Hotels keep asking us for the same thing: a small robot without arms that takes parcels, snacks and drinks from the front desk to a guest's room. It rides the lift alone, lets the guest take the goods from a closed, lit bay, and drives back to its dock to charge. Night shifts are short of people. Plan on 2,000 a year, with parts and assembly at €2,800 or less, tooling included.

It carries 15 kg as two orders kept apart, each up to 230 mm wide and 280 deep, one up to 190 tall and the other up to 110. It does 1 m/s along a corridor, stops from that within half a metre, and runs eight hours on a charge. It has to turn on the spot within a 600 mm circle, stay under 1.05 m tall and weigh under 60 kg empty. Expect carpet, stone, lift sills up to 10 mm and ramps up to 8 degrees, fully loaded. It must hold on a ramp without power, yet one person must be able to push a dead one out of the way. It must never drive off a stair. Guests will lean on it: 250 N on top, 100 N on the front edge of a goods floor, 100 N against the shut door, 150 N knocks on the body. A 50 N sideways push near the top mustn't tip it. The door may never press a hand with more than 40 N. A spilt 0.33 l drink mustn't reach the electronics. Use the 10.1-inch touch screen we already buy: 235 x 168 x 10 mm, VESA 75 on its back.

We assemble and test here and print our own prototypes. Around us are the usual suppliers: board assemblers, plastic and rubber moulders, die casters, sheet-metal and tube shops, turning and milling, profile cutters, harness makers and painters.

---

**What the corridor, the lift and the guest ask for**

I take 50 kg empty and 65 kg loaded, so 490 and 638 N. On 8 degrees the loaded robot pulls back with 638 × sin 8° = 89 N. Stopping from 1 m/s at 1.5 m/s² takes 0.67 s and 0.33 m, plus reaction time.

The turning circle settles the plan. A square body inside 600 mm has sides of only 424 mm, and its corners sweep past people in a lift. A round body turning about its own middle sweeps nothing new, so I choose a 500 mm cylinder.

**The heavy things low, the bay above them**

A 5 kg battery behind the bay would put its weight high up and far back. The height limit allows stacking instead: wheels and battery up to 178 mm, boards up to 289, the bay between plates at 292 and 730, and the head above, ending at 925. The 5 kg battery lies between the wheels and slides out backward.

**Driven wheels that stay down**

Two driven wheels stand on the middle line so that the robot turns in place. With castors behind only, it would pitch forward when braking, so it needs castors at both ends. Six wheels on a rigid frame would hang the driven ones in the air over a sill. Springs set for 120 N on each driven wheel empty still give 120 N loaded, and the ramp then needs a grip of 89/240 = 0.37.

Instead, each side's wheel and front castor hang under one rocker. The pivot is 58 mm ahead of the wheel and 80 mm behind the trailing castor's contact, so the wheel takes 80/138 = 58% of what its rocker carries. Loaded, and with the hub's own weight, that is about 154 N a wheel, and the ramp needs a grip of 0.29. Firm rubber bumpers end the swing at 8 degrees each way.

The rocker is 8 mm laser-cut steel. With 400 N on a castor turned forward, the front pair of pivot-block screws sees 400 × 105 mm = 42 N m. The net section there is 25 × 8 mm, so 157 MPa; with the twist from the castor's 35 mm offset it is about 167, against a yield of 235, even if the block carries nothing. The block is aluminium bar with two polymer bushes on an 8 mm pin.

**Drive and brakes**

An in-line geared motor would have only 88 mm between the tyre and the battery's strap, which is short for one with an encoder and a brake. Bought 140 mm hub motors keep motor, driver and encoder inside the wheel. The ramp needs 89 × 0.07 / 2 = 3.1 N m from each, and level braking 65 × 1.5 × 0.07 / 2 = 3.4, against 8.5 rated. Braking downhill adds the two, capped at 0.21 g: 638 × 0.21 × 0.07 / 2 = 4.7. Aluminium jaws grip two flats on each shaft and take the torque.

Each hub has a spring-applied 5 N m brake. Holding on the ramp needs 89 × 0.07 = 6.2 N m of the pair's 10. A quarter-turn knob at the back lifts both by Bowden cables and stays turned, so a dead robot can be pushed.

**A door that never leaves the body**

A hinged door would swing some 280 mm out into the lift. A flat sliding one would stick out of the side: 141 mm of half opening plus about 296 mm of pane is far beyond a 250 mm radius. A curved pane turning about the body's axis disappears behind the shell in 80 degrees, all but its soft edge.

The pane is 3 mm acrylic, laser-cut and bent hot over a form. The price aim decides this, since it avoids a polished mould of that size. It is bonded into moulded ABS rails. The lower rail slides on an acetal track, and four small ball bearings guide the door sideways. A NEMA 17 stepper turns a 20-tooth pinion in a rack of 390 to the full circle: 0.4 N m × 19.5 = 7.8 N m, or 35 N at the pane, at its nominal current. Its encoder reverses the door when it lags, the closing edge is a soft hollow profile, and a solenoid bolt locks it.

**A bay that gets wet**

Liner, shelf, drip tray and sill are moulded ABS. The shelf has ribs 20 mm deep, and further ribs under its nose lead a load on the lip back into them. Slots drain it into the tray below, whose cells hold roughly 270 × 325 × 6 mm less the baffles, about 0.45 l. What slops over runs down the liner's 1 degree floor to a gutter, where a bonded sill dams it and a hose takes it to the floor behind the right wheel. An apron on the deck sheds stray drips ahead of the battery.

**Frame and skin for 2,000 a year**

A cast chassis would need large tools and new ones for every change. Laser-cut plates, 5 mm at the base and 3 mm above, with turned posts and sawn aluminium profile between them, need only jigs. That serves the price.

The skin earns its moulds. Formed sheet would need every boss glued on and every opening routed. Moulded ABS brings bosses, ribs and lap joints in one shot, in flame-retardant grade for shells and skirts. Each half's mould opens forward or backward, so the sides of the skirts' lower mouth, which would run along that pull, lean by 4 degrees. The head cap has four webs 24 mm deep under its top for people who lean on it.

**Power, stopping and seeing the floor**

The 48 V, 15 Ah pack holds 720 Wh, or 90 W over eight hours. Computers, sensors, screen, radio, fan and lifted brakes take about 53 W, which leaves 37 W for driving and losses.

The stop button sits 880 mm up at the back. It cuts the door drive at once and orders braking; after 0.7 s the drive supply opens and the spring brakes drop. A lidar looks through a slit round the front. A range sensor watches the floor 1.1 m ahead, and the robot does full speed only over floor it has seen. Seven cliff sensors ring the rim.

**Cables, assembly and service**

Hub cables leave through the hollow shafts and bow upward to allow for the rocker's swing. One trunk rises behind the bay through grommets. All rear-skirt leads meet in one plug.

Base and upper body are built apart. The wheel modules drop into the base plate, then come deck, boards and battery. The upper body is set on posts with four screws, and head cap, rear skirt and rear shell close it. For service, head cap, rear shell, those four screws and the plugs come off, and the upper body lifts away from the boards.

**Check against the brief**

- Turning circle: met, 540 mm of 600, set by the stop button's tip. Height: met, 925 mm of 1,050.
- Mass: 50 kg estimated, to be weighed.
- Goods: met. The way in is about 275 mm wide past the open door's soft edge. The upper tier takes 210 mm of height for 190, the lower 124 under the ribs for 110, and both are over 320 deep at 230 wide, for 280. All 15 kg on the shelf would put about 5 MPa into its nine cross ribs, against some 40 for ABS.
- Speed: met; 820 deg/s on a 140 mm wheel is 1.0 m/s. Stopping: about 0.45 m with reaction time, to be tested.
- Ramps: torque and holding met, as above. The robot slows on them. With its lower edge 20 mm up, the skirt would clear the floor at the foot of an 8 degree ramp by barely 1 mm (20 + 14 mm of rise, less 33 of ramp). So the edge is 30 mm up, which leaves 11; to be tested. Braking downhill is missed: with a full load and tall goods at the shelf's front, I estimate that the hardest lifts the rear castors, the body nods onto its bumpers and at the ramp's foot its skirt may touch the floor; to be tested. Downhill braking must be capped to keep those castors down, and the speed with it; both have to be worked out.
- Sills: to be tested. A castor needs a pull of about its own load at 10 mm, so a grip near 0.6. This holds nose first only; astern I expect some 4 mm, so it turns round in the lift.
- Side push: met from the side, about 60 N empty against 50. Drawn cautiously from a rocker's pivot to a rear castor turned inward, the tipping line passes 109 mm from the estimated centre of mass: 490 × 0.109 / 0.88. From behind it is missed: some 35 N lifts the rear castors (383 N of body × 0.071 / 0.77), and the body nods. For 50 N its weight must lie 50 × 0.77 / 383 = 0.10 m behind the pivots, 30 mm more than now. Pivots further forward would unload the driven wheels, so the layout has to be worked out. Firm bumpers behind the pivots end this nod and a leaning guest's at 8 degrees, past the 6 that a ramp's foot takes (8 of rocker less 2 of body). A skirt 20 mm up would meet the floor before that. At 30 mm it keeps 30 − 180 × sin 8° = 5 mm before the rubber gives, which is thin on carpet; whether the robot then stands, and still grips at that foot, has to be tested.
- Door force: to be tested. The motor's nominal torque gives 35 N at rest, close to the limit, and a moving hit adds the door's inertia. So I set the stepper's driver to 0.8 A, two thirds of the nominal 1.2: 35 × 2/3 = 23 N leaves 17 for the hit, if the door still runs.
- Leaning and knocks: to be tested. The shelf's lip may sag about 7 mm under 100 N, and 250 N on the head's front edge makes the body nod too, which the pivots' new place must also prevent. Whether the shut door's pane and rails hold 100 N isn't shown either.
- Spill: to be tested for the electronics, missed for the hotel's floor. The tray holds 0.33 l standing, but only about 0.25 l under hard braking; the rest wets the hotel's floor. People can slip there, so the hose must end in a removable 0.33 l bottle. Behind the wheel it has no room, but on the deck beside the computer it has; once full, it must run over through the hose's present holes to the floor, not onto the boards. The skirts cover it there: how the hotel's staff reach it, and how the hose lets go of it, have to be worked out.
- Stairs: to be tested. Astern, the sensors lead the wheels by 13 mm at worst, and stopping from a creep of 0.1 m/s would take an estimated 11, which is thin. So it creeps astern at 0.05 m/s, which cuts the 11 to under 6.
- Eight hours, and pushing a dead robot: to be tested.
- Lift and dock: open. The robot has an 868 MHz lift link, charge strips and a beacon receiver; the lift's end and the dock still have to be designed.
- Touch screen: met; the 235 × 168 × 10 mm unit sits on a bracket with VESA 75 holes.
- Price: not costed. Parts, assembly and tooling must be priced against €2,800 before moulds are ordered. Sheet frame, bent pane and unsprung rockers serve it.

**Next**

1. Work out and draw the bottle; the model below doesn't have it, and its release waits for it.
2. Work out the caps on downhill braking and speed, which it lacks too; they hold up the first trip among guests.
3. Settle where pivots and weight go, for the push from behind and the lean on the head's front edge; release waits for this as well.

design.py (build123d, millimetres) builds the pieces and their assembly, and ends with product, the parts list, where each made piece names the folder of its shop programs. Its other words: bodies: what moves as one, the first standing still; joins: how the copies of a body hold; joints: a tree, each at 0 in the pose drawn; after: joints that move first; holds_by: the pair that keeps a setting, or hand, or load; stops: copies that meet at the end of a range; couples: gears, screws, belts and cables; rolls: how it runs on the floor; cables: drawn only; order: each copy with the way it comes from, and how far; show: about six seconds of the product at work; along: threaded on before the wire is fixed; carries: the load of its use; yearly: how many are made in a year; spec: the ratings, loads, sizes and flows of such a product; turn: leaves its place by turning; drives: what moves each axis; tools: tool points with their payload. Part 1 of 4:

FILE: design.py
"""Hotel delivery robot: a round body on two hub motors and four castors, the front ones on rockers with the hubs, with a lit two-tier bay behind a sliding door."""

from functools import cache
from math import atan, copysign, cos, degrees, hypot, radians, sin, sqrt, tan

from build123d import *


# Shells. Angles round the body count from the front (-y) toward +x.
RADIUS = 250
WALL = 3
DRAFT = 1  # on the head's wall, the slit's floor and the bay's walls
FINE_DRAFT = 0.5
SEAM_GAP = 0.5
SHUT_OFF = 4  # the lean of edges and faces along which a mould's halves shut
LIP, LIP_LENGTH, LIP_PLAY, LIP_TIP = 1.4, 3, 0.2, 0.8  # lap joint between the shells
SKIRT_Z, SKIRT_EDGE = 30, 12
WAIST_Z = 245  # seam between skirts and shells
SEAM_Z = 774
SLIT_LOW, SLIT_HIGH, SLIT_BACK = 208, 250, -100
SLIT_LOW_EDGE, SLIT_HIGH_EDGE, SLIT_BLEND = 7, 5, 30
TOP_Z, TOP_SLOPE, TOP_EDGE = 884, 10, 12
SONAR_Z, SONAR_D, SONAR_PITCH, SONAR_ANGLES = 122, 14, 22, (-58, 0, 58)
REAR_SONAR_ANGLES = (150, 210)
SONAR_HOLE = SONAR_D + 0.5
EYE_D, EYE_ZS = 15, (784, 822)
SCREEN_OPENING, SCREEN_Y, SCREEN_SINK, SCREEN_BEVEL = (217, 150), -40, 5, 25
FRAME_SIZE, FRAME_CORNER, FRAME_Z = (352, 432), 48, 511
OPENING, OPENING_CORNER, OPENING_RADIUS = (282, 368), 14, 233
FRAME_FLANGE = (364, 470)
FRAME_SCREWS = [(x, FRAME_Z + z) for x in (-80, 80) for z in (-226, 226)]
FRAME_SEAT_Y = -224
CUP_BORE, CUP_WALL, CUP_HOLE = 8.6, 2, 4.8  # the frame's rim places it, and its cups float on the bosses and screws
INSIDE_ROUND = 1.2  # between the walls of small mouldings
BOSS_D, PILOT_D = 7, 2.8  # for 3.5 mm thread-forming screws
POST_BOSS_D, INSERT_SEAT = 9, 5  # for M4 heat-set inserts
WELL_D, COVER_HOLE, RIB, RIB_DEPTH, TOP_RIB_DEPTH = 9, 5, 1.4, 5, 24
HATCH_SIZE, HATCH_Z, HATCH_SKIN, HATCH_LEDGE = (200, 220), 450, 2.6, 16
HATCH_OPENING = [side - 2 * HATCH_LEDGE for side in HATCH_SIZE]
HATCH_SCREW_ZS = (HATCH_Z - 102, HATCH_Z + 102)
PANEL_SIZE, PANEL_Z, PANEL_Y = (110, 110), 120, 240  # flat for the charge strips
STRIP_SIZE, STRIP_ZS, STUD_X, BLOCK_DEPTH = (80, 12, 2), (122, 146), 28, 9
SWITCH_AT, DOCK_EYE_AT, JACK_AT = (-32, 86), (0, 86), (32, 86)
BARREL_HOLE = 12.2  # for the M12 dock receiver
RELEASE_Y, RELEASE_Z, RELEASE_D, RELEASE_PITCH, RELEASE_TURN = 207, 215, 40, 52, 90  # the brakes' hand release, on a tab of the deck
STOP_Z, STOP_SEAT, STOP_SINK, STOP_HOLE = 880, 32, 0.6, 22.3  # 22 mm panel device to IEC 60947-5-1, proud of the head's back
SPEAKER_X, SPEAKER_Y, SPEAKER_Z = 62, 205, 825

# Chassis and frame
PLATE_RADIUS, PLATE_T, BASE_T, BRACKET_T = 230, 3, 5, 1.5
BASE_Z = 65
BASE_EDGE = 0.3  # the cut edges of the base plate's open underside are broken by so much
INLET_PITCH, INLET_COUNT = 18, 7  # air slots in base plate and deck
POST_D, POST_LENGTH, UPRIGHT_SIDE, UPRIGHT_LENGTH = 14, 108, 20, 438
BASE_TOP = BASE_Z + BASE_T
DECK_Z = BASE_TOP + POST_LENGTH
DECK_TOP = DECK_Z + PLATE_T
FLOOR_Z = DECK_TOP + POST_LENGTH
FLOOR_TOP = FLOOR_Z + PLATE_T
HEAD_Z = FLOOR_TOP + UPRIGHT_LENGTH
HEAD_TOP = HEAD_Z + PLATE_T
CLEAR = {3: 3.4, 4: 4.5, 5: 5.5, 6: 6.6}  # clearance holes to ISO 273
PRESSED = {3: 4.2, 4: 5.4}  # holes for self-clinching nuts and standoffs
SPIGOT_HOLE, SPIGOT_LENGTH = 8.5, 2.5  # reamed H7 for the pivot posts
SPIGOT_D, POST_HOLE = SPIGOT_HOLE - 0.08, SPIGOT_HOLE + 0.3


def both(x, *rest):
    """A place and its mirror image across the middle."""
    return [(x, *rest), (-x, *rest)]


def grid(centre, dx, dy):
    """The four corners of a hole pattern."""
    return [(centre[0] + i * dx / 2, centre[1] + j * dy / 2) for i in (-1, 1) for j in (-1, 1)]


def around(angle, radius):
    """The place at that angle from the front."""
    return radius * sin(radians(angle)), -radius * cos(radians(angle))


# Where the shells are screwed to the plates' tabs: x, the y of the tab's outer face, z.
TAB_WIDTH, TAB_END = 20, 8
BASE_TABS = {"front": both(38, -226, 43), "rear": both(30, 219, 43)}
DECK_TABS = {"front": both(185, -85, 226), "rear": both(125, 195, 206)}
FLOOR_TABS = {"front": both(204, -90, 265), "rear": both(125, 195, 265)}
HEAD_TABS = {"front": both(165, -164, 757), "rear": both(125, 195, 757)}
POSTS = both(155, 112)
SPACERS = both(165, -62) + both(160, 134)  # beside the liner, where a driver reaches the four screws that hold the upper body
FRONT_UPRIGHTS, REAR_UPRIGHTS = both(168, -36), both(100, 165)
HEAD_POSTS, HEAD_POST_LENGTH = both(178, 5) + both(178, 70), 130

# Running gear
WHEEL_D, WHEEL_WIDTH, WHEEL_X = 140, 48, 190
AXLE_Z, AXLE_D, AXLE_FLATS, AXLE_BORE = WHEEL_D / 2, 17, 12, 7.5
LEVER_X, LEVER_ARM, LEVER_TURN, ABUTMENT_Y = 154, 52, 20, 37  # the release lever of a hub's brake, and the lugs for its cable's sleeve
CASTOR_D, CASTOR_WIDTH, CASTOR_HEIGHT, CASTOR_TRAIL = 65, 22, 90, 20
CASTOR_SIDE, CASTOR_PITCH, CASTOR_PLATE = 50, 38, 2.5
FRONT_CASTORS, REAR_CASTORS = both(85, -158), both(110, 150)
CASTORS = FRONT_CASTORS + REAR_CASTORS
FRONT_CASTOR_WAY, FRONT_CASTOR_LEAN, REAR_CASTOR_WAY = 110, 3, 70  # in the base plate; a front castor swings forward as it rises
MOUNT_RADIUS, MOUNT_RIM, MOUNT_SPACER = 44, 8, CASTOR_HEIGHT - BASE_TOP
ROCKER_Z, ROCKER_T, ROCKER_SWING = CASTOR_HEIGHT, 8, 8
ROCKER_WAIST, ROCKER_TAIL_XS, ROCKER_TAIL_END = 35, (112, 150), 60
PIVOT_X, PIVOT_Y, PIVOT_SPAN, PIVOT_FLATS = 120, -58, 56, 17
PIVOT_BLOCK, PIVOT_PITCH = (36.5, 45, 20), (20, 30)  # with its bushes it has 0.5 of end play between the posts
PIVOT_Z = ROCKER_Z + ROCKER_T + PIVOT_BLOCK[2] / 2
PIVOTS = both(PIVOT_X, PIVOT_Y)
PIVOT_POSTS = [(x + side * PIVOT_SPAN / 2, y) for x, y in PIVOTS for side in (-1, 1)]
PIN_D, PIN_LENGTH, PIN_GROOVE = 8, 80, (6, 0.75)  # groove to DIN 6799
PIN_GRIP = PIVOT_SPAN + PIVOT_FLATS + 0.3
BUSH_D, BUSH_LENGTH, BUSH_FLANGE = 10, 10, (15, 1)
BUMPER_D, NOSE_BUMPER, TAIL_BUMPER = 15, 13, 4
CLAMP_LENGTH, CLAMP_WIDTH, CLAMP_GAP = 30, 50, 2
CLAMP_X, CLAMP_PITCH = 131, (14, 34)
CLAMP_WAY = (78, 175)  # in the base plate, for the clamp and the hub's cables


def bumper_reach(high):
    """From the pivot to the middle of a bumper that the rocker meets at the end of its swing."""
    under = PIVOT_Z - (PIVOT_Z - ROCKER_Z) / cos(radians(ROCKER_SWING))
    return (under - BASE_TOP - high) / tan(radians(ROCKER_SWING)) - BUMPER_D / 2


NOSE_BUMPERS, TAIL_BUMPERS = both(PIVOT_X, PIVOT_Y - bumper_reach(NOSE_BUMPER)), both(CLAMP_X, PIVOT_Y + bumper_reach(TAIL_BUMPER))

# Battery and electrics in the base
BATTERY_SIZE = (150, 200, 78)
BATTERY_SOCKET, HANDLE_Z = (-61, 62.5), 6  # on the pack's back, from its underside
STRAP_YS, STRAP_X, STRAP_WIDTH = (-84, 65), 95, 25
PAD_SIZE, PAD_SQUEEZE = (40, 20, 6), 1.5
STRAP_SIDE, STRAP_HEIGHT = BATTERY_SIZE[0] / 2 + 1, BATTERY_SIZE[2] + PAD_SIZE[2] - PAD_SQUEEZE
TRAY_EARS, TRAY_EAR_WIDTH = both(91, BATTERY_SIZE[1] / 2 + 1, 35), 28  # carry the stop bar; without it the battery slides out backward
RESISTORS, RESISTOR_HOLES, RESISTOR_LENGTH = both(155, -110), [(-9.9, -9.15), (9.9, 9.15)], 51  # size HS25
CLIFF_PITCH, CLIFF_HOLE = 26, 14
CLIFFS = [Rot(0, 0, angle) * Pos(0, -227) for angle in (0, 57, -57, 125, -125)]  # round the rim, outside every castor's sweep
REAR_CLIFFS = [Rot(0, 0, angle) * Pos(0, -222) for angle in (162, -162)]  # on the deck, above the battery's way out
APRON_WIDTH, APRON_Y, APRON_ANGLE = 172, -118, 25  # bent down from the deck, it sheds drips ahead of the battery
LIDAR_Y, LIDAR_Z, LIDAR_D, LIDAR_TOP, LIDAR_PITCH = -215, 168, 50, 244, 40
LIDAR_FEET = both(18, -162)
COMPUTER_AT, COMPUTER_SIZE, COMPUTER_PITCH = (0, -2), (130, 110, 42), (100, 124)
BRIDGE_SIZE, BRIDGE_FEET = (144, 96, 50), grid(COMPUTER_AT, 172, 70)
BOARD_T, STANDOFF_LENGTH = 1.6, 10
POWER_AT, POWER_SIZE = (0, 140), (160, 100)
MOTION_SIZE = (110, 80)
DOOR_BOARD_AT, DOOR_BOARD_SIZE = (0, -70), (120, 80)
ANDROID_AT, ANDROID_SIZE = (0, 70), (130, 90)
BOARD_MARGIN = 5
FAN_AT, FAN_PITCH = (0, 190), 50  # 60 mm fan
GROMMET_HOLE = 25  # the plugs pass through
DRIVER_HOLE = 16  # in the head plate, over the upper body's front screws
HUB_WAYS, SENSOR_WAYS, BATTERY_WAY = both(105, 92), both(109, -18), (-103, 123)
DECK_WAYS = HUB_WAYS + SENSOR_WAYS + [BATTERY_WAY]
SKIRT_SOCKET, SKIRT_SOCKET_D, SKIRT_SOCKET_TOP, SKIRT_PLUG_END = (-110, 155), 20, 14, -45  # all leads of the rear skirt part here
TRUNK_WAYS, BAY_WAYS = both(62, 166), both(162, -88)
HEAD_WAYS = TRUNK_WAYS + BAY_WAYS
TIE_FOOT, HUB_BUNDLE, BRAKE_LEAD, TRUNK_BUNDLE = 2.5, 7.2, 2.5, 13
HUB_TIE = (STRAP_SIDE + BRACKET_T, STRAP_YS[1], 138)
BRAKE_TIE = (STRAP_SIDE + BRACKET_T, STRAP_YS[0], 125)
TRUNK_TIE_ZS = (470, 644)

# Bay
LINER_BACK, LINER_EDGE, LINER_ROUND = 155, 217, 1.5
LINER_LOW, LINER_HIGH, LINER_HALF, LEDGE, LINER_CORNER = 320, 697, 139, 8, 8  # at the back wall
SHELF_Z, SHELF_EDGE, SHELF_SKIN = 482, 216, 3
SHELF_RIM, SHELF_WALL, SHELF_FOOT_EDGE, SHELF_SCREW_X = 4, 2.5, 0.9, 46
SHELF_RIB, SHELF_RIB_DEPTH, SHELF_RIB_YS = 2, 20, range(-155, 130, 35)
NOSE_RIB_XS, NOSE_RIB_SLOPE = (20, 65, 100), 6
SHELF_SLOT, SHELF_DRAINS = (20, 5), [(0, -173), *both(42, -173), *both(82, -173), *both(118, -138)]  # over the drip tray
DRIP_DEPTH, DRIP_WALL, DRIP_GAP, DRIP_EDGE, DRIP_FRONT = 10, 2, 2.5, 212, -182
BAFFLE, BAFFLE_HEIGHT, BAFFLE_XS, BAFFLE_YS = 1.2, 6, range(-90, 91, 45), range(-150, 130, 25)
SILL_TOP, SILL_WALL, SILL_FOOT, SILL_ANGLE = FRAME_Z - OPENING[1] / 2, 2, 10, 42
SILL_ROUND = SILL_WALL / 2  # ahead of the liner's edge; the adhesive's bead lies in it
SILL_RADIUS = LINER_EDGE + SILL_ROUND
DRAIN_Y, DRAIN_HOLE, HOSE_BORE, HOSE_D, HOSE_BEND, HOSE_HOLE = -197, 10.2, 8, 13, 25, 15  # the hose's thick wall keeps it open in its bends
HOSE_WAY, HOSE_END_Z = (-197, 94), 45  # through deck and base plate, behind the right wheel
HOSE_CORNERS = [(-140, -110, 259), (-140, 20, 252), (*HOSE_WAY, 246)]
UPPER_CARD, UPPER_CARD_Y, LOWER_CARD, LOWER_CARD_Y = (256, 177), -97, (266, 132), -160
LINER_SCREWS = [(x, z) for z in (370, 650) for x, _ in REAR_UPRIGHTS]
BACK_PLATE_Y, BACK_PLATE_T = LINER_BACK + UPRIGHT_SIDE, 3
BEAM_Y, BEAM_ZS, BEAM_HOLE = -135, (355, 515), 8.2  # for M8 sensors; their 1.25 mm pitch plugs pass hole and nut
LAMP_Y, LAMP_LENGTH, LAMP_LEAD_Y = -198, 100, -140
CRADLE_HALF, CRADLE_YS, CRADLE_SCREWS = 92, (-150, 140), grid((0, -5), 140, 250)
ROUTER_Z, ROUTER_PITCH = 420, (116, 50)

# Door
PANE_RADIUS, PANE_T, PANE_ANGLE = 223, 3, 41
DOOR_TRAVEL = 80
TRACK_RADIUS, TRACK_HEIGHT, TRACK_ANGLE, TRACK_EARS, EAR_RADIUS = 215, 10, 81, (-74, -48, -14, 14, 48, 74), 201
EAR_SLOT = 5  # the four outer ears are slotted along the track, for the acetal's shrinkage
WEEP_ANGLES, WEEP_D = (-20, 0, 20), 6  # drips and crumbs leave the groove under the opening
RAIL_ANGLE, RAIL_SKIN, RAIL_HEIGHT, ROLLER_ANGLE, ROLLER_PIP = 44, 2.5, 11, 36, 1.2
RAIL_LOW = FLOOR_TOP + TRACK_HEIGHT
RAIL_HIGH = HEAD_Z - TRACK_HEIGHT - 2
PANE_HEIGHT = RAIL_HIGH - RAIL_LOW - 2 * RAIL_SKIN
MODULE, RACK_TEETH, PINION_TEETH, BACKLASH, RACK_FACE = 1, 390, 20, 0.1, 8
PINION_RADIUS = MODULE * (RACK_TEETH - PINION_TEETH) / 2
PINION_AT, PINION_Z, PINION_FACE, PINION_HUB = around(DOOR_TRAVEL / 2, PINION_RADIUS), RAIL_HIGH - RACK_FACE - 1, 10, 7
MOTOR_PITCH, MOTOR_PILOT, MOTOR_SHAFT = 31, 22, 5  # NEMA 17 face
MOTOR_SLOTS, MOTOR_WAY = both(33, 0), 52  # the drive lifts out with its pinion
BOLT_ANGLE, BOLT_RADIUS, BOLT_D, BOLT_LIFT, BOLT_PITCH = -20, 202.5, 6, 6, 34
RAMP_DEPTH, RAMP_ANGLE, RAMP_WIDTH = 5, 25, 8  # lifts a dropped bolt as the door shuts
EDGE_GRIP, EDGE_BULB = 7, 8  # soft profile on the closing edge
MAGNET_ANGLE = 15
HALLS = [around(MAGNET_ANGLE + turn, EAR_RADIUS) for turn in (0, DOOR_TRAVEL)]
BUFFER_D, BUFFER_RADIUS = 10, 218
BUFFER_LEAD = degrees(atan(BUFFER_D / 2 / BUFFER_RADIUS))
BUFFERS = [around(a, hypot(BUFFER_RADIUS, BUFFER_D / 2)) for a in (-RAIL_ANGLE - BUFFER_LEAD, DOOR_TRAVEL + RAIL_ANGLE + BUFFER_LEAD)]

# Head
SCREEN_SIZE, SCREEN_PITCH, GASKET_T, GASKET_SQUEEZE = (235, 168, 10), 75, 5, 1.6  # VESA 75 on the screen's back
SCREEN_BEND_YS, SCREEN_BOSS_X, SCREEN_BOSS_YS = (-130, 56), 45, (-146, 72)
EYE_WEB_Y, EYE_PITCH, EYE_FEET = -235, 20, both(12, -168)
EYE_KNEE_Z, EYE_TILT, EYE_DROP = 806, 35, 10.5  # the range sensor sees the floor 1.1 m ahead
SPEAKER_PITCH, SPEAKER_FEET = 50, both(25, 185)

UP, DOWN, FRONT, BACK, LEFT, RIGHT = (0, 0, 1), (0, 0, -1), (0, -1, 0), (0, 1, 0), (1, 0, 0), (-1, 0, 0)
STANDING = (Align.CENTER, Align.CENTER, Align.MIN)
HANGING = (Align.CENTER, Align.CENTER, Align.MAX)
FAR = 1000
TOP = Plane((0, 0, TOP_Z), x_dir=LEFT, z_dir=(0, -sin(radians(TOP_SLOPE)), cos(radians(TOP_SLOPE))))
SCREEN = Plane(TOP.from_local_coords((0, SCREEN_Y, -SCREEN_SINK)), x_dir=LEFT, z_dir=TOP.z_dir)
SCREEN_BACK = SCREEN.offset(GASKET_SQUEEZE - GASKET_T - SCREEN_SIZE[2])


def across(y):
    """The upright plane at y: its coordinates are x and z, and it faces the front."""
    return Plane.XZ.offset(-y)


def facing(point, way):
    """The place at a point whose z axis points that way."""
    return Plane(point, z_dir=way).location


def sloping(y, z, angle):
    """The plane through y and z that rises toward the back."""
    return Plane((0, y, z), x_dir=LEFT, z_dir=(0, -sin(radians(angle)), cos(radians(angle))))


def height(plane, y):
    """The z of a sloping plane at y."""
    return plane.origin.Z - (y - plane.origin.Y) * plane.z_dir.Y / plane.z_dir.Z


def head_radius(z):
    return RADIUS - (z - SEAM_Z) * tan(radians(DRAFT))


SLIT_FLOOR = sloping(-RADIUS, SLIT_LOW, DRAFT)
SLIT_CEILING = sloping(-RADIUS, SLIT_HIGH, -degrees(atan((SLIT_HIGH - WAIST_Z) / (RADIUS + SLIT_BACK + WALL))))
SHELF_TOP = SHELF_Z - SHELF_RIM
SHELF_UNDER = SHELF_TOP - SHELF_SKIN
LINER_FLOOR = sloping(LINER_BACK, LINER_LOW, DRAFT)
LINER_CEILING = sloping(LINER_BACK, LINER_HIGH, -DRAFT).offset(-WALL)
DRAIN = sloping(DRAIN_Y, height(LINER_FLOOR, DRAIN_Y), DRAFT)
LEDGE_Z = SHELF_UNDER - 0.5
LEDGE_TOP = sloping(LINER_BACK, LEDGE_Z, DRAFT)
SHELF_SCREW_Z = SHELF_UNDER - 2.5
STOP = sloping(head_radius(STOP_Z) - STOP_SINK, STOP_Z, DRAFT - 90)
EYE_FACES = [across(EYE_WEB_Y).shift_origin((0, EYE_WEB_Y, EYE_ZS[1])), Plane(sloping(EYE_WEB_Y, EYE_KNEE_Z, 90 + EYE_TILT).location * Pos(0, -EYE_DROP))]


# ---------------------------------------------------------------- Skin
# A form is a shell's solid body, inset from its outer face: the shell is the form less the form inset by one wall.


def boss(x, y, z, outside=BOSS_D, bore=PILOT_D, length=60):
    """A screw boss that stands behind a front wall, with its seat at y."""
    with BuildPart() as part:
        with BuildSketch(across(y)):
            with Locations((x, z)):
                Circle(outside / 2)
        extrude(amount=length, taper=-FINE_DRAFT)
        with BuildSketch(across(y)):
            with Locations((x, z)):
                Circle(bore / 2)
        extrude(amount=length, taper=FINE_DRAFT, mode=Mode.SUBTRACT)
    return part.part


def gusset(x, y, z):
    """The web that ties a long boss to the side wall."""
    with BuildPart() as part:
        with BuildSketch(across(y - 1)):
            with Locations((x + (POST_BOSS_D / 2 + 19) * (1 if x > 0 else -1), z)):
                Rectangle(40, 1.2)
        extrude(amount=50, taper=-FINE_DRAFT)
    return part.part


def well(x, y, z, inset):
    """The counterbore for a screw through a rear wall; its floor lies on a tab at y."""
    with BuildPart() as part:
        with BuildSketch(across(y + WALL - inset)):
            with Locations((x, z)):
                Circle(WELL_D / 2 + inset * 2 / 3)
        extrude(amount=-50, taper=-DRAFT)
    return part.part


def ribs(xs, z0, z1, side):
    """Upright ribs on the inside of a front (side -1) or rear (side 1) wall."""
    with BuildPart() as part:
        for x, _ in [place for x in xs for place in both(x, 0)]:
            with BuildSketch(across(side * sqrt((RADIUS - WALL - RIB_DEPTH) ** 2 - x**2))):
                with Locations((x, (z0 + z1) / 2)):
                    Rectangle(RIB, z1 - z0)
            extrude(amount=-side * 20, taper=-FINE_DRAFT)
        add(drum(RADIUS - WALL / 2, 0, FAR, -90 * side), mode=Mode.INTERSECT)
    return part.part


def side_lap(z0, z1, play=0.0):
    """The tongues along the front half's side seams, or with play their rebates in the rear half. A tongue's taper draws the two springy edges into line."""
    inner = RADIUS - WALL
    back, root, tip = inner - 3 * play, inner + LIP + play, inner + (LIP + play if play else LIP_TIP)
    with BuildPart() as part:
        with BuildSketch(Plane.XY.offset(z0)):
            Polygon((back, -play), (root, -play), (tip, LIP_LENGTH + play), (back, LIP_LENGTH + play), align=None)
            mirror(about=Plane.YZ)
        extrude(amount=z1 - z0)
    return part.part


def drum(radius, z0, z1, seam=90):
    with BuildPart() as part:
        with Locations((0, 0, z0)):
            Cylinder(radius, z1 - z0, rotation=(0, 0, seam), align=STANDING)
    return part.part


def flanks(radius, z0, z1):
    """Two flat wedges on a drum's sides, where its own face would run along the mould's pull."""
    reach = radius * sin(radians(SHUT_OFF))
    foot = radius * cos(radians(SHUT_OFF)) - 0.03
    ridge = foot + reach * tan(radians(SHUT_OFF))
    with BuildPart() as part:
        with BuildSketch(Plane.XY.offset(z0)):
            Polygon((foot, -reach), (ridge, 0), (foot, reach), (foot - WALL, 0), align=None)
            mirror(about=Plane.YZ)
        extrude(amount=z1 - z0)
    return part.part


def window(size, corner, z, y0, y1):
    """A rounded rectangle about the middle plane, from y0 to y1."""
    with BuildPart() as part:
        with BuildSketch(across(y1)):
            with Locations((0, z)):
                RectangleRounded(*size, corner)
        extrude(amount=y1 - y0)
    return part.part


def skirt_drum(inset, seam):
    with BuildPart() as form:
        add(drum(RADIUS - inset, SKIRT_Z + inset, WAIST_Z - SEAM_GAP + 50 * bool(inset), seam))
        fillet(form.faces().sort_by(Axis.Z)[0].edges(), SKIRT_EDGE - inset)
        if inset:
            mouth = (RADIUS - SKIRT_EDGE + WALL, -50, SKIRT_Z + SKIRT_EDGE)
            add(drum(*mouth, seam) + flanks(*mouth))
    return form.part


@cache
def front_skirt_form(inset):
    floor, back = SLIT_FLOOR.offset(-inset), SLIT_BACK + inset
    with BuildPart() as form:
        add(skirt_drum(inset, 90))
        with BuildSketch(Plane.YZ) as slit:
            Polygon(*[(y, height(floor, y)) for y in (-FAR, back)], (back, FAR), (-FAR, FAR), align=None)
            fillet(slit.vertices().group_by(Axis.X)[-1].sort_by(Axis.Y)[0], SLIT_BLEND + inset)
        extrude(amount=FAR, both=True, mode=Mode.SUBTRACT)
        wall, top = form.faces().sort_by(SortBy.AREA).filter_by(GeomType.CYLINDER)[-1], form.faces().sort_by(Axis.Z)[-1]
        rim = [edge for edge in wall.edges() if edge.center().Y < 0 and SONAR_Z < edge.center().Z < top.center().Z - 1]
        fillet(rim, SLIT_LOW_EDGE - inset)
    return form.part


def lidar_pin():
    """The opening for the lidar's head in the floor of the slit."""
    with BuildPart() as pin:
        with Locations((0, LIDAR_Y, SLIT_LOW - 6)):
            Cylinder(LIDAR_D / 2 + 2, 100, align=STANDING)
    return pin.part


def front_skirt_body():
    with BuildPart() as skirt:
        add(front_skirt_form(0))
        add(front_skirt_form(WALL), mode=Mode.SUBTRACT)
        split(bisect_by=across(0))
        add(side_lap(SKIRT_Z + SKIRT_EDGE + 4, WAIST_Z - 4))
        for place in BASE_TABS["front"] + DECK_TABS["front"]:
            add(boss(*place) & front_skirt_form(WALL / 2))
        add(ribs((45, 110, 160), 40, 195, -1))
        add(lidar_pin(), mode=Mode.SUBTRACT)
    return skirt.part


def sonar_holes(angles):
    with BuildPart() as drills:
        for angle in angles:
            with BuildSketch(Plane(Rot(0, 0, angle) * across(-RADIUS).location)):
                with Locations(*both(SONAR_PITCH / 2, SONAR_Z)):
                    Circle(SONAR_HOLE / 2)
            extrude(amount=-2 * WALL)
    return drills.part


def make_front_skirt():
    with BuildPart() as skirt:
        add(front_skirt_body())
        add(sonar_holes(SONAR_ANGLES), mode=Mode.SUBTRACT)
    return skirt.part


@cache
def rear_skirt_form(inset):
    with BuildPart() as form:
        add(skirt_drum(inset, -90))
        with BuildSketch(across(PANEL_Y - inset)):
            with Locations((0, PANEL_Z)):
                RectangleRounded(PANEL_SIZE[0] + 2 * inset, PANEL_SIZE[1] + 2 * inset, 8 + inset)
        extrude(amount=-20, taper=-3, mode=Mode.SUBTRACT)
        for place in BASE_TABS["rear"] + DECK_TABS["rear"]:
            add(well(*place, inset), mode=Mode.SUBTRACT)
    return form.part


def rear_skirt_body():
    with BuildPart() as skirt:
        add(rear_skirt_form(0))
        add(rear_skirt_form(WALL), mode=Mode.SUBTRACT)
        split(bisect_by=across(0), keep=Keep.BOTTOM)
        add(side_lap(SKIRT_Z + SKIRT_EDGE + 3, WAIST_Z - 3, LIP_PLAY), mode=Mode.SUBTRACT)
        add(ribs((95, 155, 200), 40, 235, 1))
        for x, y, z in BASE_TABS["rear"] + DECK_TABS["rear"]:
            with Locations(facing((x, y + WALL, z), BACK)):
                Hole(COVER_HOLE / 2, WALL)
        with BuildSketch(across(PANEL_Y)):
            with Locations(*[place for z in STRIP_ZS for place in both(STUD_X, z)]):
                Circle(CLEAR[3] / 2)
            with Locations(SWITCH_AT):
                Rectangle(19.2, 12.9)  # panel cut-out of a 21 x 15 rocker switch
            with Locations(JACK_AT):
                Circle(4.1)
        extrude(amount=WALL, mode=Mode.SUBTRACT)
        with BuildSketch(across(RADIUS)):
            with Locations((0, RELEASE_Z)):
                Circle(RELEASE_D / 2 + 1)
        extrude(amount=2 * WALL, taper=-DRAFT, mode=Mode.SUBTRACT)
    return skirt.part


def make_rear_skirt():
    with BuildPart() as skirt:
        add(rear_skirt_body())
        add(sonar_holes(REAR_SONAR_ANGLES), mode=Mode.SUBTRACT)
        with Locations(facing((DOCK_EYE_AT[0], PANEL_Y, DOCK_EYE_AT[1]), BACK)):
            Hole(BARREL_HOLE / 2, 2 * WALL)
    return skirt.part


def head_rebate(seam):
    return drum(RADIUS - WALL + LIP + LIP_PLAY, SEAM_Z - LIP_LENGTH - LIP_PLAY, SEAM_Z, seam)


@cache
def front_shell_form(inset):
    top = SEAM_Z - SEAM_GAP + 50 * bool(inset)
    with BuildPart() as sides:
        add(drum(RADIUS - inset, WAIST_Z - 50 * bool(inset), top))
        split(bisect_by=across(SLIT_BACK + WALL), keep=Keep.BOTTOM)
    with BuildPart() as form:
        add(drum(RADIUS - inset, SLIT_LOW, top))
        split(bisect_by=SLIT_CEILING.offset(inset))
        fillet(form.faces().sort_by(Axis.Z)[0].edges(), SLIT_HIGH_EDGE - inset)
        split(bisect_by=across(SLIT_BACK + WALL))
        add(sides.part)
    return form.part


def make_front_shell():
    with BuildPart() as shell:
        add(front_shell_form(0))
        add(front_shell_form(WALL), mode=Mode.SUBTRACT)
        split(bisect_by=across(0))
        add(side_lap(WAIST_Z + 4, SEAM_Z - 8))
        add(head_rebate(90), mode=Mode.SUBTRACT)
        add(ribs((192, 215), 275, 760, -1))
        add(window(FRAME_SIZE, FRAME_CORNER, FRAME_Z, -RADIUS - 10, SLIT_BACK), mode=Mode.SUBTRACT)
        for place in HEAD_TABS["front"] + [(x, FRAME_SEAT_Y, z) for x, z in FRAME_SCREWS]:
            add(boss(*place) & front_shell_form(WALL / 2))
        for place in FLOOR_TABS["front"]:
            add((boss(*place, POST_BOSS_D, INSERT_SEAT) + gusset(*place)) & front_shell_form(WALL / 2))
    return shell.part


@cache
def rear_shell_form(inset):
    over = 50 * bool(inset)
    with BuildPart() as recess:
        add(window([side + 2 * inset for side in HATCH_SIZE], 12 + inset, HATCH_Z, 200, RADIUS + 10))
        add(drum(RADIUS - HATCH_SKIN - inset, 0, FAR, -90), mode=Mode.SUBTRACT)
    with BuildPart() as form:
        add(drum(RADIUS - inset, WAIST_Z - over, SEAM_Z - SEAM_GAP + over, -90))
        add(recess.part, mode=Mode.SUBTRACT)
        for place in FLOOR_TABS["rear"] + HEAD_TABS["rear"]:
            add(well(*place, inset), mode=Mode.SUBTRACT)
    return form.part


def make_rear_shell():
    with BuildPart() as shell:
        add(rear_shell_form(0))
        add(rear_shell_form(WALL), mode=Mode.SUBTRACT)
        split(bisect_by=across(0), keep=Keep.BOTTOM)
        add(side_lap(WAIST_Z + 3, SEAM_Z - 7, LIP_PLAY), mode=Mode.SUBTRACT)
        add(head_rebate(-90), mode=Mode.SUBTRACT)
        add(ribs((108, 155, 200), 255, 765, 1))
        add(ribs((55,), HATCH_Z + 125, 765, 1))
        add(window(HATCH_OPENING, 6, HATCH_Z, 200, RADIUS), mode=Mode.SUBTRACT)
        for x, y, z in FLOOR_TABS["rear"] + HEAD_TABS["rear"]:
            with Locations(facing((x, y + WALL, z), BACK)):
                Hole(COVER_HOLE / 2, WALL)
        with BuildSketch(across(RADIUS - HATCH_SKIN - 1)):
            with Locations(*[(0, z) for z in HATCH_SCREW_ZS]):
                Circle(4)
        extrude(amount=5, taper=DRAFT)
        with Locations(*[facing((0, RADIUS, z), BACK) for z in HATCH_SCREW_ZS]):
            Hole(1.96, 10)  # for M3 heat-set inserts, 4 across
    return shell.part


def make_hatch():
    with BuildPart() as hatch:
        add(window([side - 2 * SEAM_GAP for side in HATCH_SIZE], 12 - SEAM_GAP, HATCH_Z, 200, RADIUS + 10))
        add(drum(RADIUS, 0, FAR, -90), mode=Mode.INTERSECT)
        add(drum(RADIUS - HATCH_SKIN, 0, FAR, -90), mode=Mode.SUBTRACT)
        with BuildSketch(across(RADIUS)):
            with Locations((0, HATCH_Z - 40)):
                with GridLocations(10, 0, 13, 1):
                    SlotOverall(70, 4, rotation=90)
        extrude(amount=30, mode=Mode.SUBTRACT)
        with Locations(*[facing((0, RADIUS, z), BACK) for z in HATCH_SCREW_ZS]):
            CounterSinkHole(CLEAR[3] / 2, 3.36, 5, 90)
    return hatch.part


def loop(size, corner, radius=None):
    """A rounded rectangle about the bay's opening, laid on the body at that radius; without one, on the middle plane."""
    def on(x, z):
        return Vector(x, -sqrt(radius**2 - x**2) if radius else 0, FRAME_Z + z)

    x, z = size[0] / 2 - corner, size[1] / 2 - corner
    turns = [[on(i * x + corner * cos(radians(90 * k + a)), j * z + corner * sin(radians(90 * k + a))) for a in range(0, 91, 15)]
             for k, (i, j) in enumerate(((1, 1), (-1, 1), (-1, -1), (1, -1)))]
    edges = []
    for k, turn in enumerate(turns):
        start, end = turn[-1], turns[(k + 1) % 4][0]
        edges.append(Edge.make_spline(turn, parameters=list(range(len(turn)))))
        edges.append(Edge.make_three_point_arc(start, (0, -radius, start.Z), end) if radius and k % 2 == 0 else Edge.make_line(start, end))
    return edges


def frame_loop(inward, radius):
    return loop([side - 2 * inward for side in FRAME_SIZE], FRAME_CORNER - inward, radius)


def frame_round(inward, radius, way):
    """The loops that round an inside corner of the frame's section: way is -1 at the flange's root, and 1 behind the rim's crown."""
    return tuple(frame_loop(inward + way * INSIDE_ROUND * (1 - sin(radians(a))), radius - way * INSIDE_ROUND * (1 - cos(radians(a)))) for a in (0, 40, 80))


def ring(loops):
    """The solid that is ruled from each loop to the next, and back to the first; through a tuple of loops it is lofted smoothly."""
    runs = [run if isinstance(run, tuple) else (run,) for run in loops]
    faces = [Face.make_surface_from_curves(a, b) for one, other in zip(runs, runs[1:] + runs[:1]) for a, b in zip(one[-1], other[0])]
    faces += [face for run in runs if len(run) > 1 for face in Shell.make_loft([Wire(edges) for edges in run]).faces()]
    return Solid(Shell(faces)).fix()


def frame_cup(x, z, inset):
    """The cup on the frame's flange that slips over one of the front shell's bosses."""
    with BuildPart() as cup:
        with BuildSketch(across(FRAME_SEAT_Y + CUP_WALL - inset)):
            with Locations((x, z)):
                Circle(CUP_BORE / 2 + CUP_WALL - inset)
        extrude(amount=20, taper=-DRAFT)
    return cup.part


FLANGE_FRONT, FLANGE_BACK = RADIUS - WALL - 0.1, RADIUS - WALL - 2.5
FLANGE_CORNER = FRAME_CORNER + 6
FLANGE_DIP = 0.9  # at the flange's root, so that its round clears the shell's edge


def make_frame():
    with BuildPart() as frame:
        add(ring([
            loop(FRAME_FLANGE, FLANGE_CORNER, FLANGE_FRONT),
            frame_round(0.2, FLANGE_FRONT - FLANGE_DIP, -1), frame_loop(0.4, RADIUS), frame_loop(2, RADIUS + 1.2), frame_loop(6, RADIUS + 1.2), frame_loop(9, RADIUS - 0.5),
            loop(OPENING, OPENING_CORNER, OPENING_RADIUS), loop([side + 0.2 for side in OPENING], OPENING_CORNER, OPENING_RADIUS - WALL),
            frame_loop(8, RADIUS - WALL), frame_loop(5.5, RADIUS - 1.2), frame_round(2.8, RADIUS - 1.2, 1), frame_loop(2.6, FLANGE_BACK - FLANGE_DIP),
            loop([side - 0.2 for side in FRAME_FLANGE], FLANGE_CORNER, FLANGE_BACK),
        ]))
        for x, z in FRAME_SCREWS:
            add(frame_cup(x, z, 0) & drum(FLANGE_BACK + 1, 0, FAR))
            add(frame_cup(x, z, CUP_WALL), mode=Mode.SUBTRACT)
            with Locations(facing((x, FRAME_SEAT_Y + CUP_WALL, z), BACK)):
                Hole(CUP_HOLE / 2, CUP_WALL + 1)
    return frame.part


@cache
def head_form(inset):
    low = SEAM_Z - 50 * bool(inset)
    with BuildPart() as form:
        with Locations((0, 0, SEAM_Z)):
            Cone(RADIUS - inset, head_radius(SEAM_Z + 200) - inset, 200, rotation=(0, 0, 90), align=STANDING)
        split(bisect_by=TOP.offset(-inset), keep=Keep.BOTTOM)
        fillet(form.faces().sort_by(Axis.Z)[-1].edges(), TOP_EDGE - inset)
        if inset:
            add(drum(RADIUS - inset, low, SEAM_Z))
        with BuildSketch(SCREEN):
            RectangleRounded(*[side + 2 * inset for side in SCREEN_OPENING], 3 + inset)
        extrude(amount=10, taper=-SCREEN_BEVEL, mode=Mode.SUBTRACT)
    return form.part


def eye_pins():
    """The two sensor windows in the head's front."""
    with BuildPart() as pins:
        with BuildSketch(across(-RADIUS + 6)):
            with Locations(*[(0, z) for z in EYE_ZS]):
                Circle(EYE_D / 2)
        extrude(amount=70)
    return pins.part


def grille_pins():
    """The speaker slots in the head's back."""
    with BuildPart() as pins:
        with BuildSketch(across(RADIUS - 24)):
            with Locations(*both(SPEAKER_X, SPEAKER_Z)):
                with GridLocations(0, 7, 1, 5):
                    SlotOverall(42, 3)
        extrude(amount=-88)
    return pins.part


def stop_pin():
    """The stop button's hole and its flat seat."""
    with BuildPart() as pin:
        with BuildSketch(across(RADIUS - 10)):
            with Locations((0, STOP_Z)):
                Circle(STOP_SEAT / 2)
        extrude(amount=-74)
        split(bisect_by=STOP)
        with Locations(facing((0, RADIUS - 10, STOP_Z), BACK)):
            Cylinder(STOP_HOLE / 2, 20, align=STANDING)
    return pin.part


SCREEN_SEATS = [(x, y, height(SCREEN_BACK, bend)) for y, bend in zip(SCREEN_BOSS_YS, SCREEN_BEND_YS) for x in (-SCREEN_BOSS_X, SCREEN_BOSS_X)]


def make_head_cap():
    with BuildPart() as cap:
        add(head_form(0))
        add(drum(RADIUS - WALL + LIP, SEAM_Z - LIP_LENGTH, SEAM_Z))
        add(head_form(WALL), mode=Mode.SUBTRACT)
        with BuildPart(mode=Mode.PRIVATE) as land:  # for the stop button's nut
            with BuildSketch(STOP.offset(-WALL)):
                with Locations((0, -STOP_SEAT / 2)):
                    Rectangle(STOP_SEAT + 8, 2 * STOP_SEAT)
            extrude(amount=WALL)
            add(head_form(WALL / 2), mode=Mode.INTERSECT)
        add(land.part)
        for pins in (eye_pins(), grille_pins(), stop_pin()):
            add(pins, mode=Mode.SUBTRACT)
        seats = [(place, BOSS_D, PILOT_D) for place in SCREEN_SEATS]
        seats += [((x, y, HEAD_TOP + HEAD_POST_LENGTH), POST_BOSS_D, INSERT_SEAT) for x, y in HEAD_POSTS]
        for place, outside, bore in seats:
            with BuildPart(mode=Mode.PRIVATE) as post:
                with BuildSketch(Plane(place)):
                    Circle(outside / 2)
                extrude(amount=40, taper=-FINE_DRAFT)
                with BuildSketch(Plane(place)):
                    Circle(bore / 2)
                extrude(amount=40, taper=FINE_DRAFT, mode=Mode.SUBTRACT)
                split(bisect_by=TOP.offset(-WALL / 2), keep=Keep.BOTTOM)
            add(post.part)
        with BuildPart(mode=Mode.PRIVATE) as webs:  # from wall to wall under the top
            for y in (-175, 90, 125, 160):
                with BuildSketch(Plane.XY.offset(height(TOP, y))):
                    with Locations((0, y)):
                        Rectangle(2 * RADIUS, RIB + 0.4)
                extrude(amount=-TOP_RIB_DEPTH - WALL, taper=FINE_DRAFT)
            add(head_form(WALL / 2), mode=Mode.INTERSECT)
        add(webs.part)
    return cap.part


def make_eye_window():
    with BuildPart() as eye:
        Cylinder(EYE_D / 2 - 0.1, WALL, align=STANDING)
        Cylinder(EYE_D / 2 + 1.5, 1.2, align=HANGING)
        with Locations((0, 0, WALL - 1.6)):
            Cone(5.7, 5.6, WALL, align=HANGING, mode=Mode.SUBTRACT)
    return eye.part


# ---------------------------------------------------------------- Bay


def liner_half_width(y, z):
    """From the middle to the liner's outer face."""
    return LINER_HALF + LEDGE * (z > LEDGE_Z) + (LINER_BACK - y) * tan(radians(DRAFT))


@cache
def liner_form(inset):
    depth = LINER_BACK + RADIUS - inset
    grown = (LINER_BACK + RADIUS) * tan(radians(DRAFT)) - inset
    half, low, high, step = LINER_HALF + grown, LINER_LOW - grown, LINER_HIGH + grown, LEDGE_Z - WALL - grown
    side = [(half, low), (half, step), (half + LEDGE, step), (half + LEDGE, high)]
    with BuildPart() as form:
        with BuildSketch(across(-RADIUS)):
            Polygon(*side, *[(-x, z) for x, z in reversed(side)], align=None)
        extrude(amount=-depth, taper=DRAFT)
        floor, ledges, ceiling = form.edges().group_by(Axis.Y)[1].group_by(Axis.Z)
        ledges = ledges.sort_by(lambda edge: abs(edge.center().X))
        outside = LINER_ROUND + WALL - inset
        for edges, radius in ((floor + ceiling, LINER_CORNER - inset), (ledges[:2], LINER_ROUND + inset), (ledges[2:], outside)):
            fillet(edges, radius)
        fillet(form.faces().sort_by(Axis.Y)[-1].edges(), outside)
    return form.part


LAMP_LEADS = [(-liner_half_width(LAMP_LEAD_Y, z), LAMP_LEAD_Y, z) for z in (LEDGE_Z - 16, LINER_HIGH - 20)]
BEAMS = [(side * liner_half_width(BEAM_Y, z), BEAM_Y, z) for z in BEAM_ZS for side in (1, -1)]


def off_wall(place):
    """The way straight out of the liner's side wall."""
    return cos(radians(DRAFT)) * (1 if place[0] > 0 else -1), sin(radians(DRAFT)), 0


def liner_body():
    with BuildPart() as liner:
        add(liner_form(0))
        add(liner_form(WALL), mode=Mode.SUBTRACT)
        add(drum(LINER_EDGE, 0, FAR), mode=Mode.INTERSECT)
        with BuildSketch(across(LINER_BACK)):
            with Locations(*LINER_SCREWS):
                Circle(CLEAR[4] / 2)
            with Locations(*both(SHELF_SCREW_X, SHELF_SCREW_Z)):
                Circle(CLEAR[3] / 2)
        extrude(amount=WALL, mode=Mode.SUBTRACT)
    return liner.part


def make_liner():
    with BuildPart() as liner:
        add(liner_body())
        with Locations(*[facing(place, off_wall(place)) for place in BEAMS + LAMP_LEADS]):
            Hole(BEAM_HOLE / 2, WALL + 1)
        with Locations(DRAIN.location):
            Hole(DRAIN_HOLE / 2, WALL + 1)
    return liner.part


SILL_LOW = height(LINER_FLOOR, -SILL_RADIUS) - SILL_WALL


def sill_room(more, lean=DRAFT):
    """What the sill shuts in, grown by so much."""
    with BuildPart() as room:
        with Locations((0, 0, SILL_LOW - more)):
            Cone(SILL_RADIUS + more, SILL_RADIUS + more + 30 * tan(radians(lean)), 30, rotation=(0, 0, 90), align=STANDING)
        split(bisect_by=LINER_FLOOR.offset(-more))
        fillet(room.faces().filter_by(LINER_FLOOR)[0].edges(), SILL_ROUND + more)
    return room.part


def make_sill():
    """A dam across the liner's front, up to the frame's opening. It keeps spills out of the door's track and leads them to the drain."""
    with BuildPart() as sill:
        for z, lean in ((SILL_LOW, -0.2), (SILL_TOP, 0.2)):
            with BuildSketch(Plane.XY.offset(z)):
                add(sector(SILL_RADIUS - SILL_FOOT - lean, SILL_RADIUS + SILL_WALL + lean, SILL_ANGLE + degrees(lean / SILL_RADIUS)))
        loft(ruled=True)
        fillet(sill.faces().sort_by(Axis.Z)[0].edges().sort_by(SortBy.LENGTH)[-1], SILL_ROUND + SILL_WALL)
        add(sill_room(0), mode=Mode.SUBTRACT)
    return sill.part


def tier_outline(z, margin, inset=0.0, edge=SHELF_EDGE, front=-RADIUS):
    """A tier in plan, with that margin to the liner's walls, and drawn in all round by the inset."""
    side = [(liner_half_width(y, z) - WALL - margin - inset, y) for y in (front + inset, LINER_BACK - WALL - margin - inset)]
    with BuildSketch() as plan:
        Polygon(*side, *[(-x, y) for x, y in reversed(side)], align=None)
        Circle(edge - inset, mode=Mode.INTERSECT)
        fillet(plan.vertices(), 6 - inset)
    return plan.sketch


def shelf_pins():
    with BuildPart() as pins:
        with BuildSketch(across(LINER_BACK - WALL - 13)):
            with Locations(*both(SHELF_SCREW_X, SHELF_SCREW_Z)):
                Circle(1.05)
        extrude(amount=-60, taper=-FINE_DRAFT)
    return pins.part


def nose_ribs():
    """They lead a load on the shelf's overhang back into the first cross ribs; the middle ones end at the lamp."""
    with BuildPart() as part:
        with BuildSketch(Plane.XY.offset(SHELF_UNDER)):
            for x, y in [place for x in NOSE_RIB_XS for place in both(x, SHELF_RIB_YS[3])]:
                front = LAMP_Y + 10 if abs(x) < LAMP_LENGTH / 2 else 1.5 - sqrt(SHELF_EDGE**2 - x**2)
                with Locations((x, y)):
                    Rectangle(SHELF_RIB, y - front, align=(Align.CENTER, Align.MAX))
        extrude(amount=-SHELF_RIB_DEPTH, taper=FINE_DRAFT)
        split(bisect_by=sloping(-SHELF_EDGE, height(LEDGE_TOP, -SHELF_EDGE), -NOSE_RIB_SLOPE))
    return part.part

def make_shelf():
    """A level tray: its rim keeps goods in, slots drain it into the drip tray, and the foot of its wall follows the liner's drafted ledges."""
    middle = Plane.XY.offset(SHELF_TOP - SHELF_SKIN / 2)
    with BuildPart() as shelf:
        for reach, floor in ((SHELF_RIM, SHELF_TOP), (-SHELF_RIB_DEPTH, SHELF_UNDER)):
            with BuildSketch(middle):
                add(tier_outline(SHELF_Z, 0.5))
            extrude(amount=floor + reach - middle.origin.Z, taper=FINE_DRAFT)
            with BuildSketch(Plane.XY.offset(floor)):
                add(tier_outline(SHELF_Z, 0.5, SHELF_WALL))
            extrude(amount=reach, taper=-FINE_DRAFT, mode=Mode.SUBTRACT)
        split(bisect_by=LEDGE_TOP)
        chamfer(shelf.faces().filter_by(LEDGE_TOP)[0].outer_wire().edges(), SHELF_FOOT_EDGE)  # clears the liner's round corners
        for y in SHELF_RIB_YS:
            for drop in (0, SHELF_RIB_DEPTH):
                with BuildSketch(Plane((0, y, SHELF_UNDER - drop))):
                    Rectangle(2 * (liner_half_width(y, 0) - WALL - 1 - drop), SHELF_RIB - 2 * drop * tan(radians(FINE_DRAFT)))
            loft(ruled=True)
        add(nose_ribs())
        with BuildSketch(Plane.XY.offset(SHELF_UNDER + 1)):
            with Locations(*both(SHELF_SCREW_X, LINER_BACK - WALL - 7.1)):
                Rectangle(5.6, 13)
        extrude(amount=-6.2, taper=FINE_DRAFT)
        add(shelf_pins(), mode=Mode.SUBTRACT)
        with BuildSketch(Plane.XY.offset(SHELF_TOP)):
            with Locations(*SHELF_DRAINS):
                SlotOverall(*SHELF_SLOT)
        extrude(amount=-SHELF_SKIN, mode=Mode.SUBTRACT)
    return shelf.part


def drip_tray_form(inset):
    with BuildPart() as form:
        with BuildSketch(Plane.XY.offset(inset)):
            add(tier_outline(0, DRIP_GAP, inset, DRIP_EDGE, DRIP_FRONT))
        extrude(amount=DRIP_DEPTH, taper=-DRAFT)
        fillet(form.faces().sort_by(Axis.Z)[0].edges(), 4 - inset)
    return form.part


def make_drip_tray():
    """Lies in the lower tier and lifts out for washing. Goods stand on its baffles, whose cells hold 0.45 l, and 0.25 l under the hardest braking.

    What slops over runs down the liner's floor to the drain, in the gutter between this tray and the sill.
    """
    with BuildPart() as baffles:
        for places, size in (([(x, 0) for x in BAFFLE_XS], (BAFFLE, FAR)), ([(0, y) for y in BAFFLE_YS], (FAR, BAFFLE))):
            with BuildSketch(Plane.XY.offset(DRIP_WALL)):
                with Locations(*places):
                    Rectangle(*size)
            extrude(amount=BAFFLE_HEIGHT, taper=DRAFT)
        add(drip_tray_form(DRIP_WALL / 2), mode=Mode.INTERSECT)
    with BuildPart() as tray:
        add(drip_tray_form(0))
        add(drip_tray_form(DRIP_WALL), mode=Mode.SUBTRACT)
        add(baffles.part)
    return tray.part


def make_diffuser():
    with BuildPart() as diffuser:
        with BuildSketch(Plane.YZ):
            Polygon(*DIFFUSER_SECTION, align=None)
        extrude(amount=LAMP_LENGTH / 2, both=True)
    return diffuser.part


DIFFUSER_SECTION = [(-8, 0), (-8, -5), (-5, -8), (5, -8), (8, -5), (8, 0), (6.5, 0), (6.5, -4.4), (4.4, -6.5), (-4.4, -6.5), (-6.5, -4.4), (-6.5, 0)]


# ---------------------------------------------------------------- Sheet metal
# Holes of a thread's own size are tapped. Every inside bend radius is the sheet's thickness.


def bent(plane, points, t):
    """The section of a bent sheet: the points run along one face, and the metal lies to their left."""
    spots = [Vector(*p) for p in points]
    lefts = [(b - a).normalized().rotate(Axis.Z, 90) for a, b in zip(spots, spots[1:])]
    mitres = [lefts[0], *[(a + b) / (1 + a.dot(b)) for a, b in zip(lefts, lefts[1:])], lefts[-1]]
    other = [p + m * t for p, m in zip(spots, mitres)]
    to_left = [a.cross(b).Z > 0 for a, b in zip(lefts, lefts[1:])]
    with BuildSketch(plane) as section:
        with BuildLine():
            FilletPolyline(*spots, radius=[2 * t if left else t for left in to_left])
            FilletPolyline(*other, radius=[t if left else 2 * t for left in to_left])
            Line(spots[0], other[0])
            Line(spots[-1], other[-1])
        make_face()
    return section.sketch


def tab_root(y, t):
    """Where the reliefs beside a tab end."""
    return y - (3 * t if y > 0 else -3 * t)


def tab_notches(tabs, t, width=TAB_WIDTH):
    """The cut-outs in a plate's rim from which its tabs are bent."""
    with BuildSketch() as notches:
        for x, y, _ in tabs:
            with Locations((x, tab_root(y, t) + (40 if y > 0 else -40))):
                Rectangle(width + 2 * t + 2, 80)
    return notches.sketch


def tab(x, y, z, t, hole, width=TAB_WIDTH):
    """A tab on a plate that lies on z = 0: its outer face is at y and its screw at z."""
    up = z > 0
    level, tip = (0, z + TAB_END) if up else (t, z - TAB_END)
    points = [(tab_root(y, t), level), (y, level), (y, tip)]
    with BuildPart() as part:
        extrude(bent(Plane.YZ.offset(x - width / 2), points if up == (y > 0) else points[::-1], t), amount=width, dir=LEFT)
        fillet(part.edges().filter_by(Axis.Y).group_by(Axis.Z)[-1 if up else 0], 4)
        if hole:
            with Locations(facing((x, y, z), (0, y, 0))):
                Hole(hole / 2, t)
    return part.part


def holes(*groups):
    """A sketch of round holes, from pairs of a diameter and its places."""
    with BuildSketch() as sketch:
        for d, places in groups:
            with Locations(*[place[:2] for place in places]):
                Circle(d / 2)
    return sketch.sketch


def board_holes(at, size):
    return grid(at, size[0] - 2 * BOARD_MARGIN, size[1] - 2 * BOARD_MARGIN)


def along_x(places, pitch):
    return [(x + side * pitch / 2, y) for x, y in places for side in (-1, 1)]


def spots(places, points):
    """Where these points of each placed piece lie in plan."""
    return [tuple((place * Pos(*point)).position)[:2] for place in places for point in points]


def cliff_notches(places, width):
    """The notches in a plate's rim through which cliff sensors see the floor."""
    with BuildSketch() as notches:
        with Locations(*[place * Pos(0, -15) for place in places]):
            SlotCenterToCenter(30, width, rotation=90)
    return notches.sketch


CASTOR_HOLES = grid((0, 0), CASTOR_PITCH, CASTOR_PITCH)
CASTOR_SCREWS = spots([Pos(*castor) for castor in CASTORS], CASTOR_HOLES)
MOUNTS = [Pos(*castor) * Rot(0, 0, turn) for castor, turn in zip(REAR_CASTORS, (0, 180))]
MOUNT_HOLES = [around(angle, MOUNT_RADIUS) for angle in (-30, 90, 210)]
MOUNT_SCREWS = spots(MOUNTS, MOUNT_HOLES)
CLIFF_SCREWS, REAR_CLIFF_SCREWS = (spots(places, both(CLIFF_PITCH / 2, 0)) for places in (CLIFFS, REAR_CLIFFS))
STRAP_SCREWS = [place for y in STRAP_YS for place in both(STRAP_X, y)]
RELEASE_SCREWS = both(RELEASE_PITCH / 2, RELEASE_Y, RELEASE_Z)
TRACK_SCREWS = [around(DOOR_TRAVEL / 2 + angle, EAR_RADIUS) for angle in TRACK_EARS]
UPRIGHTS = FRONT_UPRIGHTS + REAR_UPRIGHTS
MOTOR_Z = HEAD_TOP + PLATE_T
MOTOR_PLACE = Pos(*PINION_AT, MOTOR_Z) * Rot(0, 0, DOOR_TRAVEL / 2)
MOTOR_PLATE_SCREWS = spots([MOTOR_PLACE], MOTOR_SLOTS)
BOLT_PLACE = Pos(*around(BOLT_ANGLE, BOLT_RADIUS), HEAD_TOP) * Rot(0, 0, BOLT_ANGLE)
BOLT_EARS = both(BOLT_PITCH / 2, 4)
BOLT_SCREWS = spots([BOLT_PLACE], BOLT_EARS)
CLAMP_SCREWS = grid((CLAMP_X, 0), *CLAMP_PITCH)
PIVOT_SCREWS = [place for pivot in PIVOTS for place in grid(pivot, *PIVOT_PITCH)]
RESISTOR_SCREWS = [(x + dx, y + dy) for x, y in RESISTORS for dx, dy in RESISTOR_HOLES]


def make_base_plate():
    tabs = BASE_TABS["front"] + BASE_TABS["rear"]
    with BuildPart() as plate:
        with BuildSketch():
            Circle(PLATE_RADIUS + 4)
            with Locations(*both(WHEEL_X + 20, 0)):
                RectangleRounded(WHEEL_WIDTH + 52, WHEEL_D + 20, 8, mode=Mode.SUBTRACT)
            with Locations(*both(sum(CLAMP_WAY) / 2, 0)):
                RectangleRounded(CLAMP_WAY[1] - CLAMP_WAY[0], CLAMP_WIDTH + 20, 8, mode=Mode.SUBTRACT)
            with Locations(*[(x, y - FRONT_CASTOR_LEAN) for x, y in FRONT_CASTORS]):
                Circle(FRONT_CASTOR_WAY / 2, mode=Mode.SUBTRACT)
            with Locations(*[(x + copysign(10, x), y - FRONT_CASTOR_LEAN) for x, y in FRONT_CASTORS]):  # open to the rim
                Rectangle(FRONT_CASTOR_WAY - 20, FRONT_CASTOR_WAY, align=(Align.CENTER, Align.MAX), mode=Mode.SUBTRACT)
            for notches in (cliff_notches(CLIFFS, CLIFF_HOLE), cliff_notches(REAR_CLIFFS, CLIFF_HOLE + 8), tab_notches(tabs, BASE_T)):
                add(notches, mode=Mode.SUBTRACT)
            add(holes((SPIGOT_HOLE, PIVOT_POSTS), (POST_HOLE, POSTS), (REAR_CASTOR_WAY, REAR_CASTORS), (CLEAR[5], MOUNT_SCREWS), (HOSE_HOLE, [HOSE_WAY]),
                      (5, STRAP_SCREWS + LIDAR_FEET), (4, NOSE_BUMPERS + TAIL_BUMPERS), (3, CLIFF_SCREWS + RESISTOR_SCREWS)), mode=Mode.SUBTRACT)
            with Locations((0, 160)):
                with GridLocations(INLET_PITCH, 0, INLET_COUNT, 1):
                    SlotOverall(60, 8, rotation=90, mode=Mode.SUBTRACT)  # air inlet
        extrude(amount=BASE_T)
        for x, y, z in tabs:
            add(tab(x, y, z - BASE_Z, BASE_T, 4 if y > 0 else CLEAR[4]))
    return plate.part
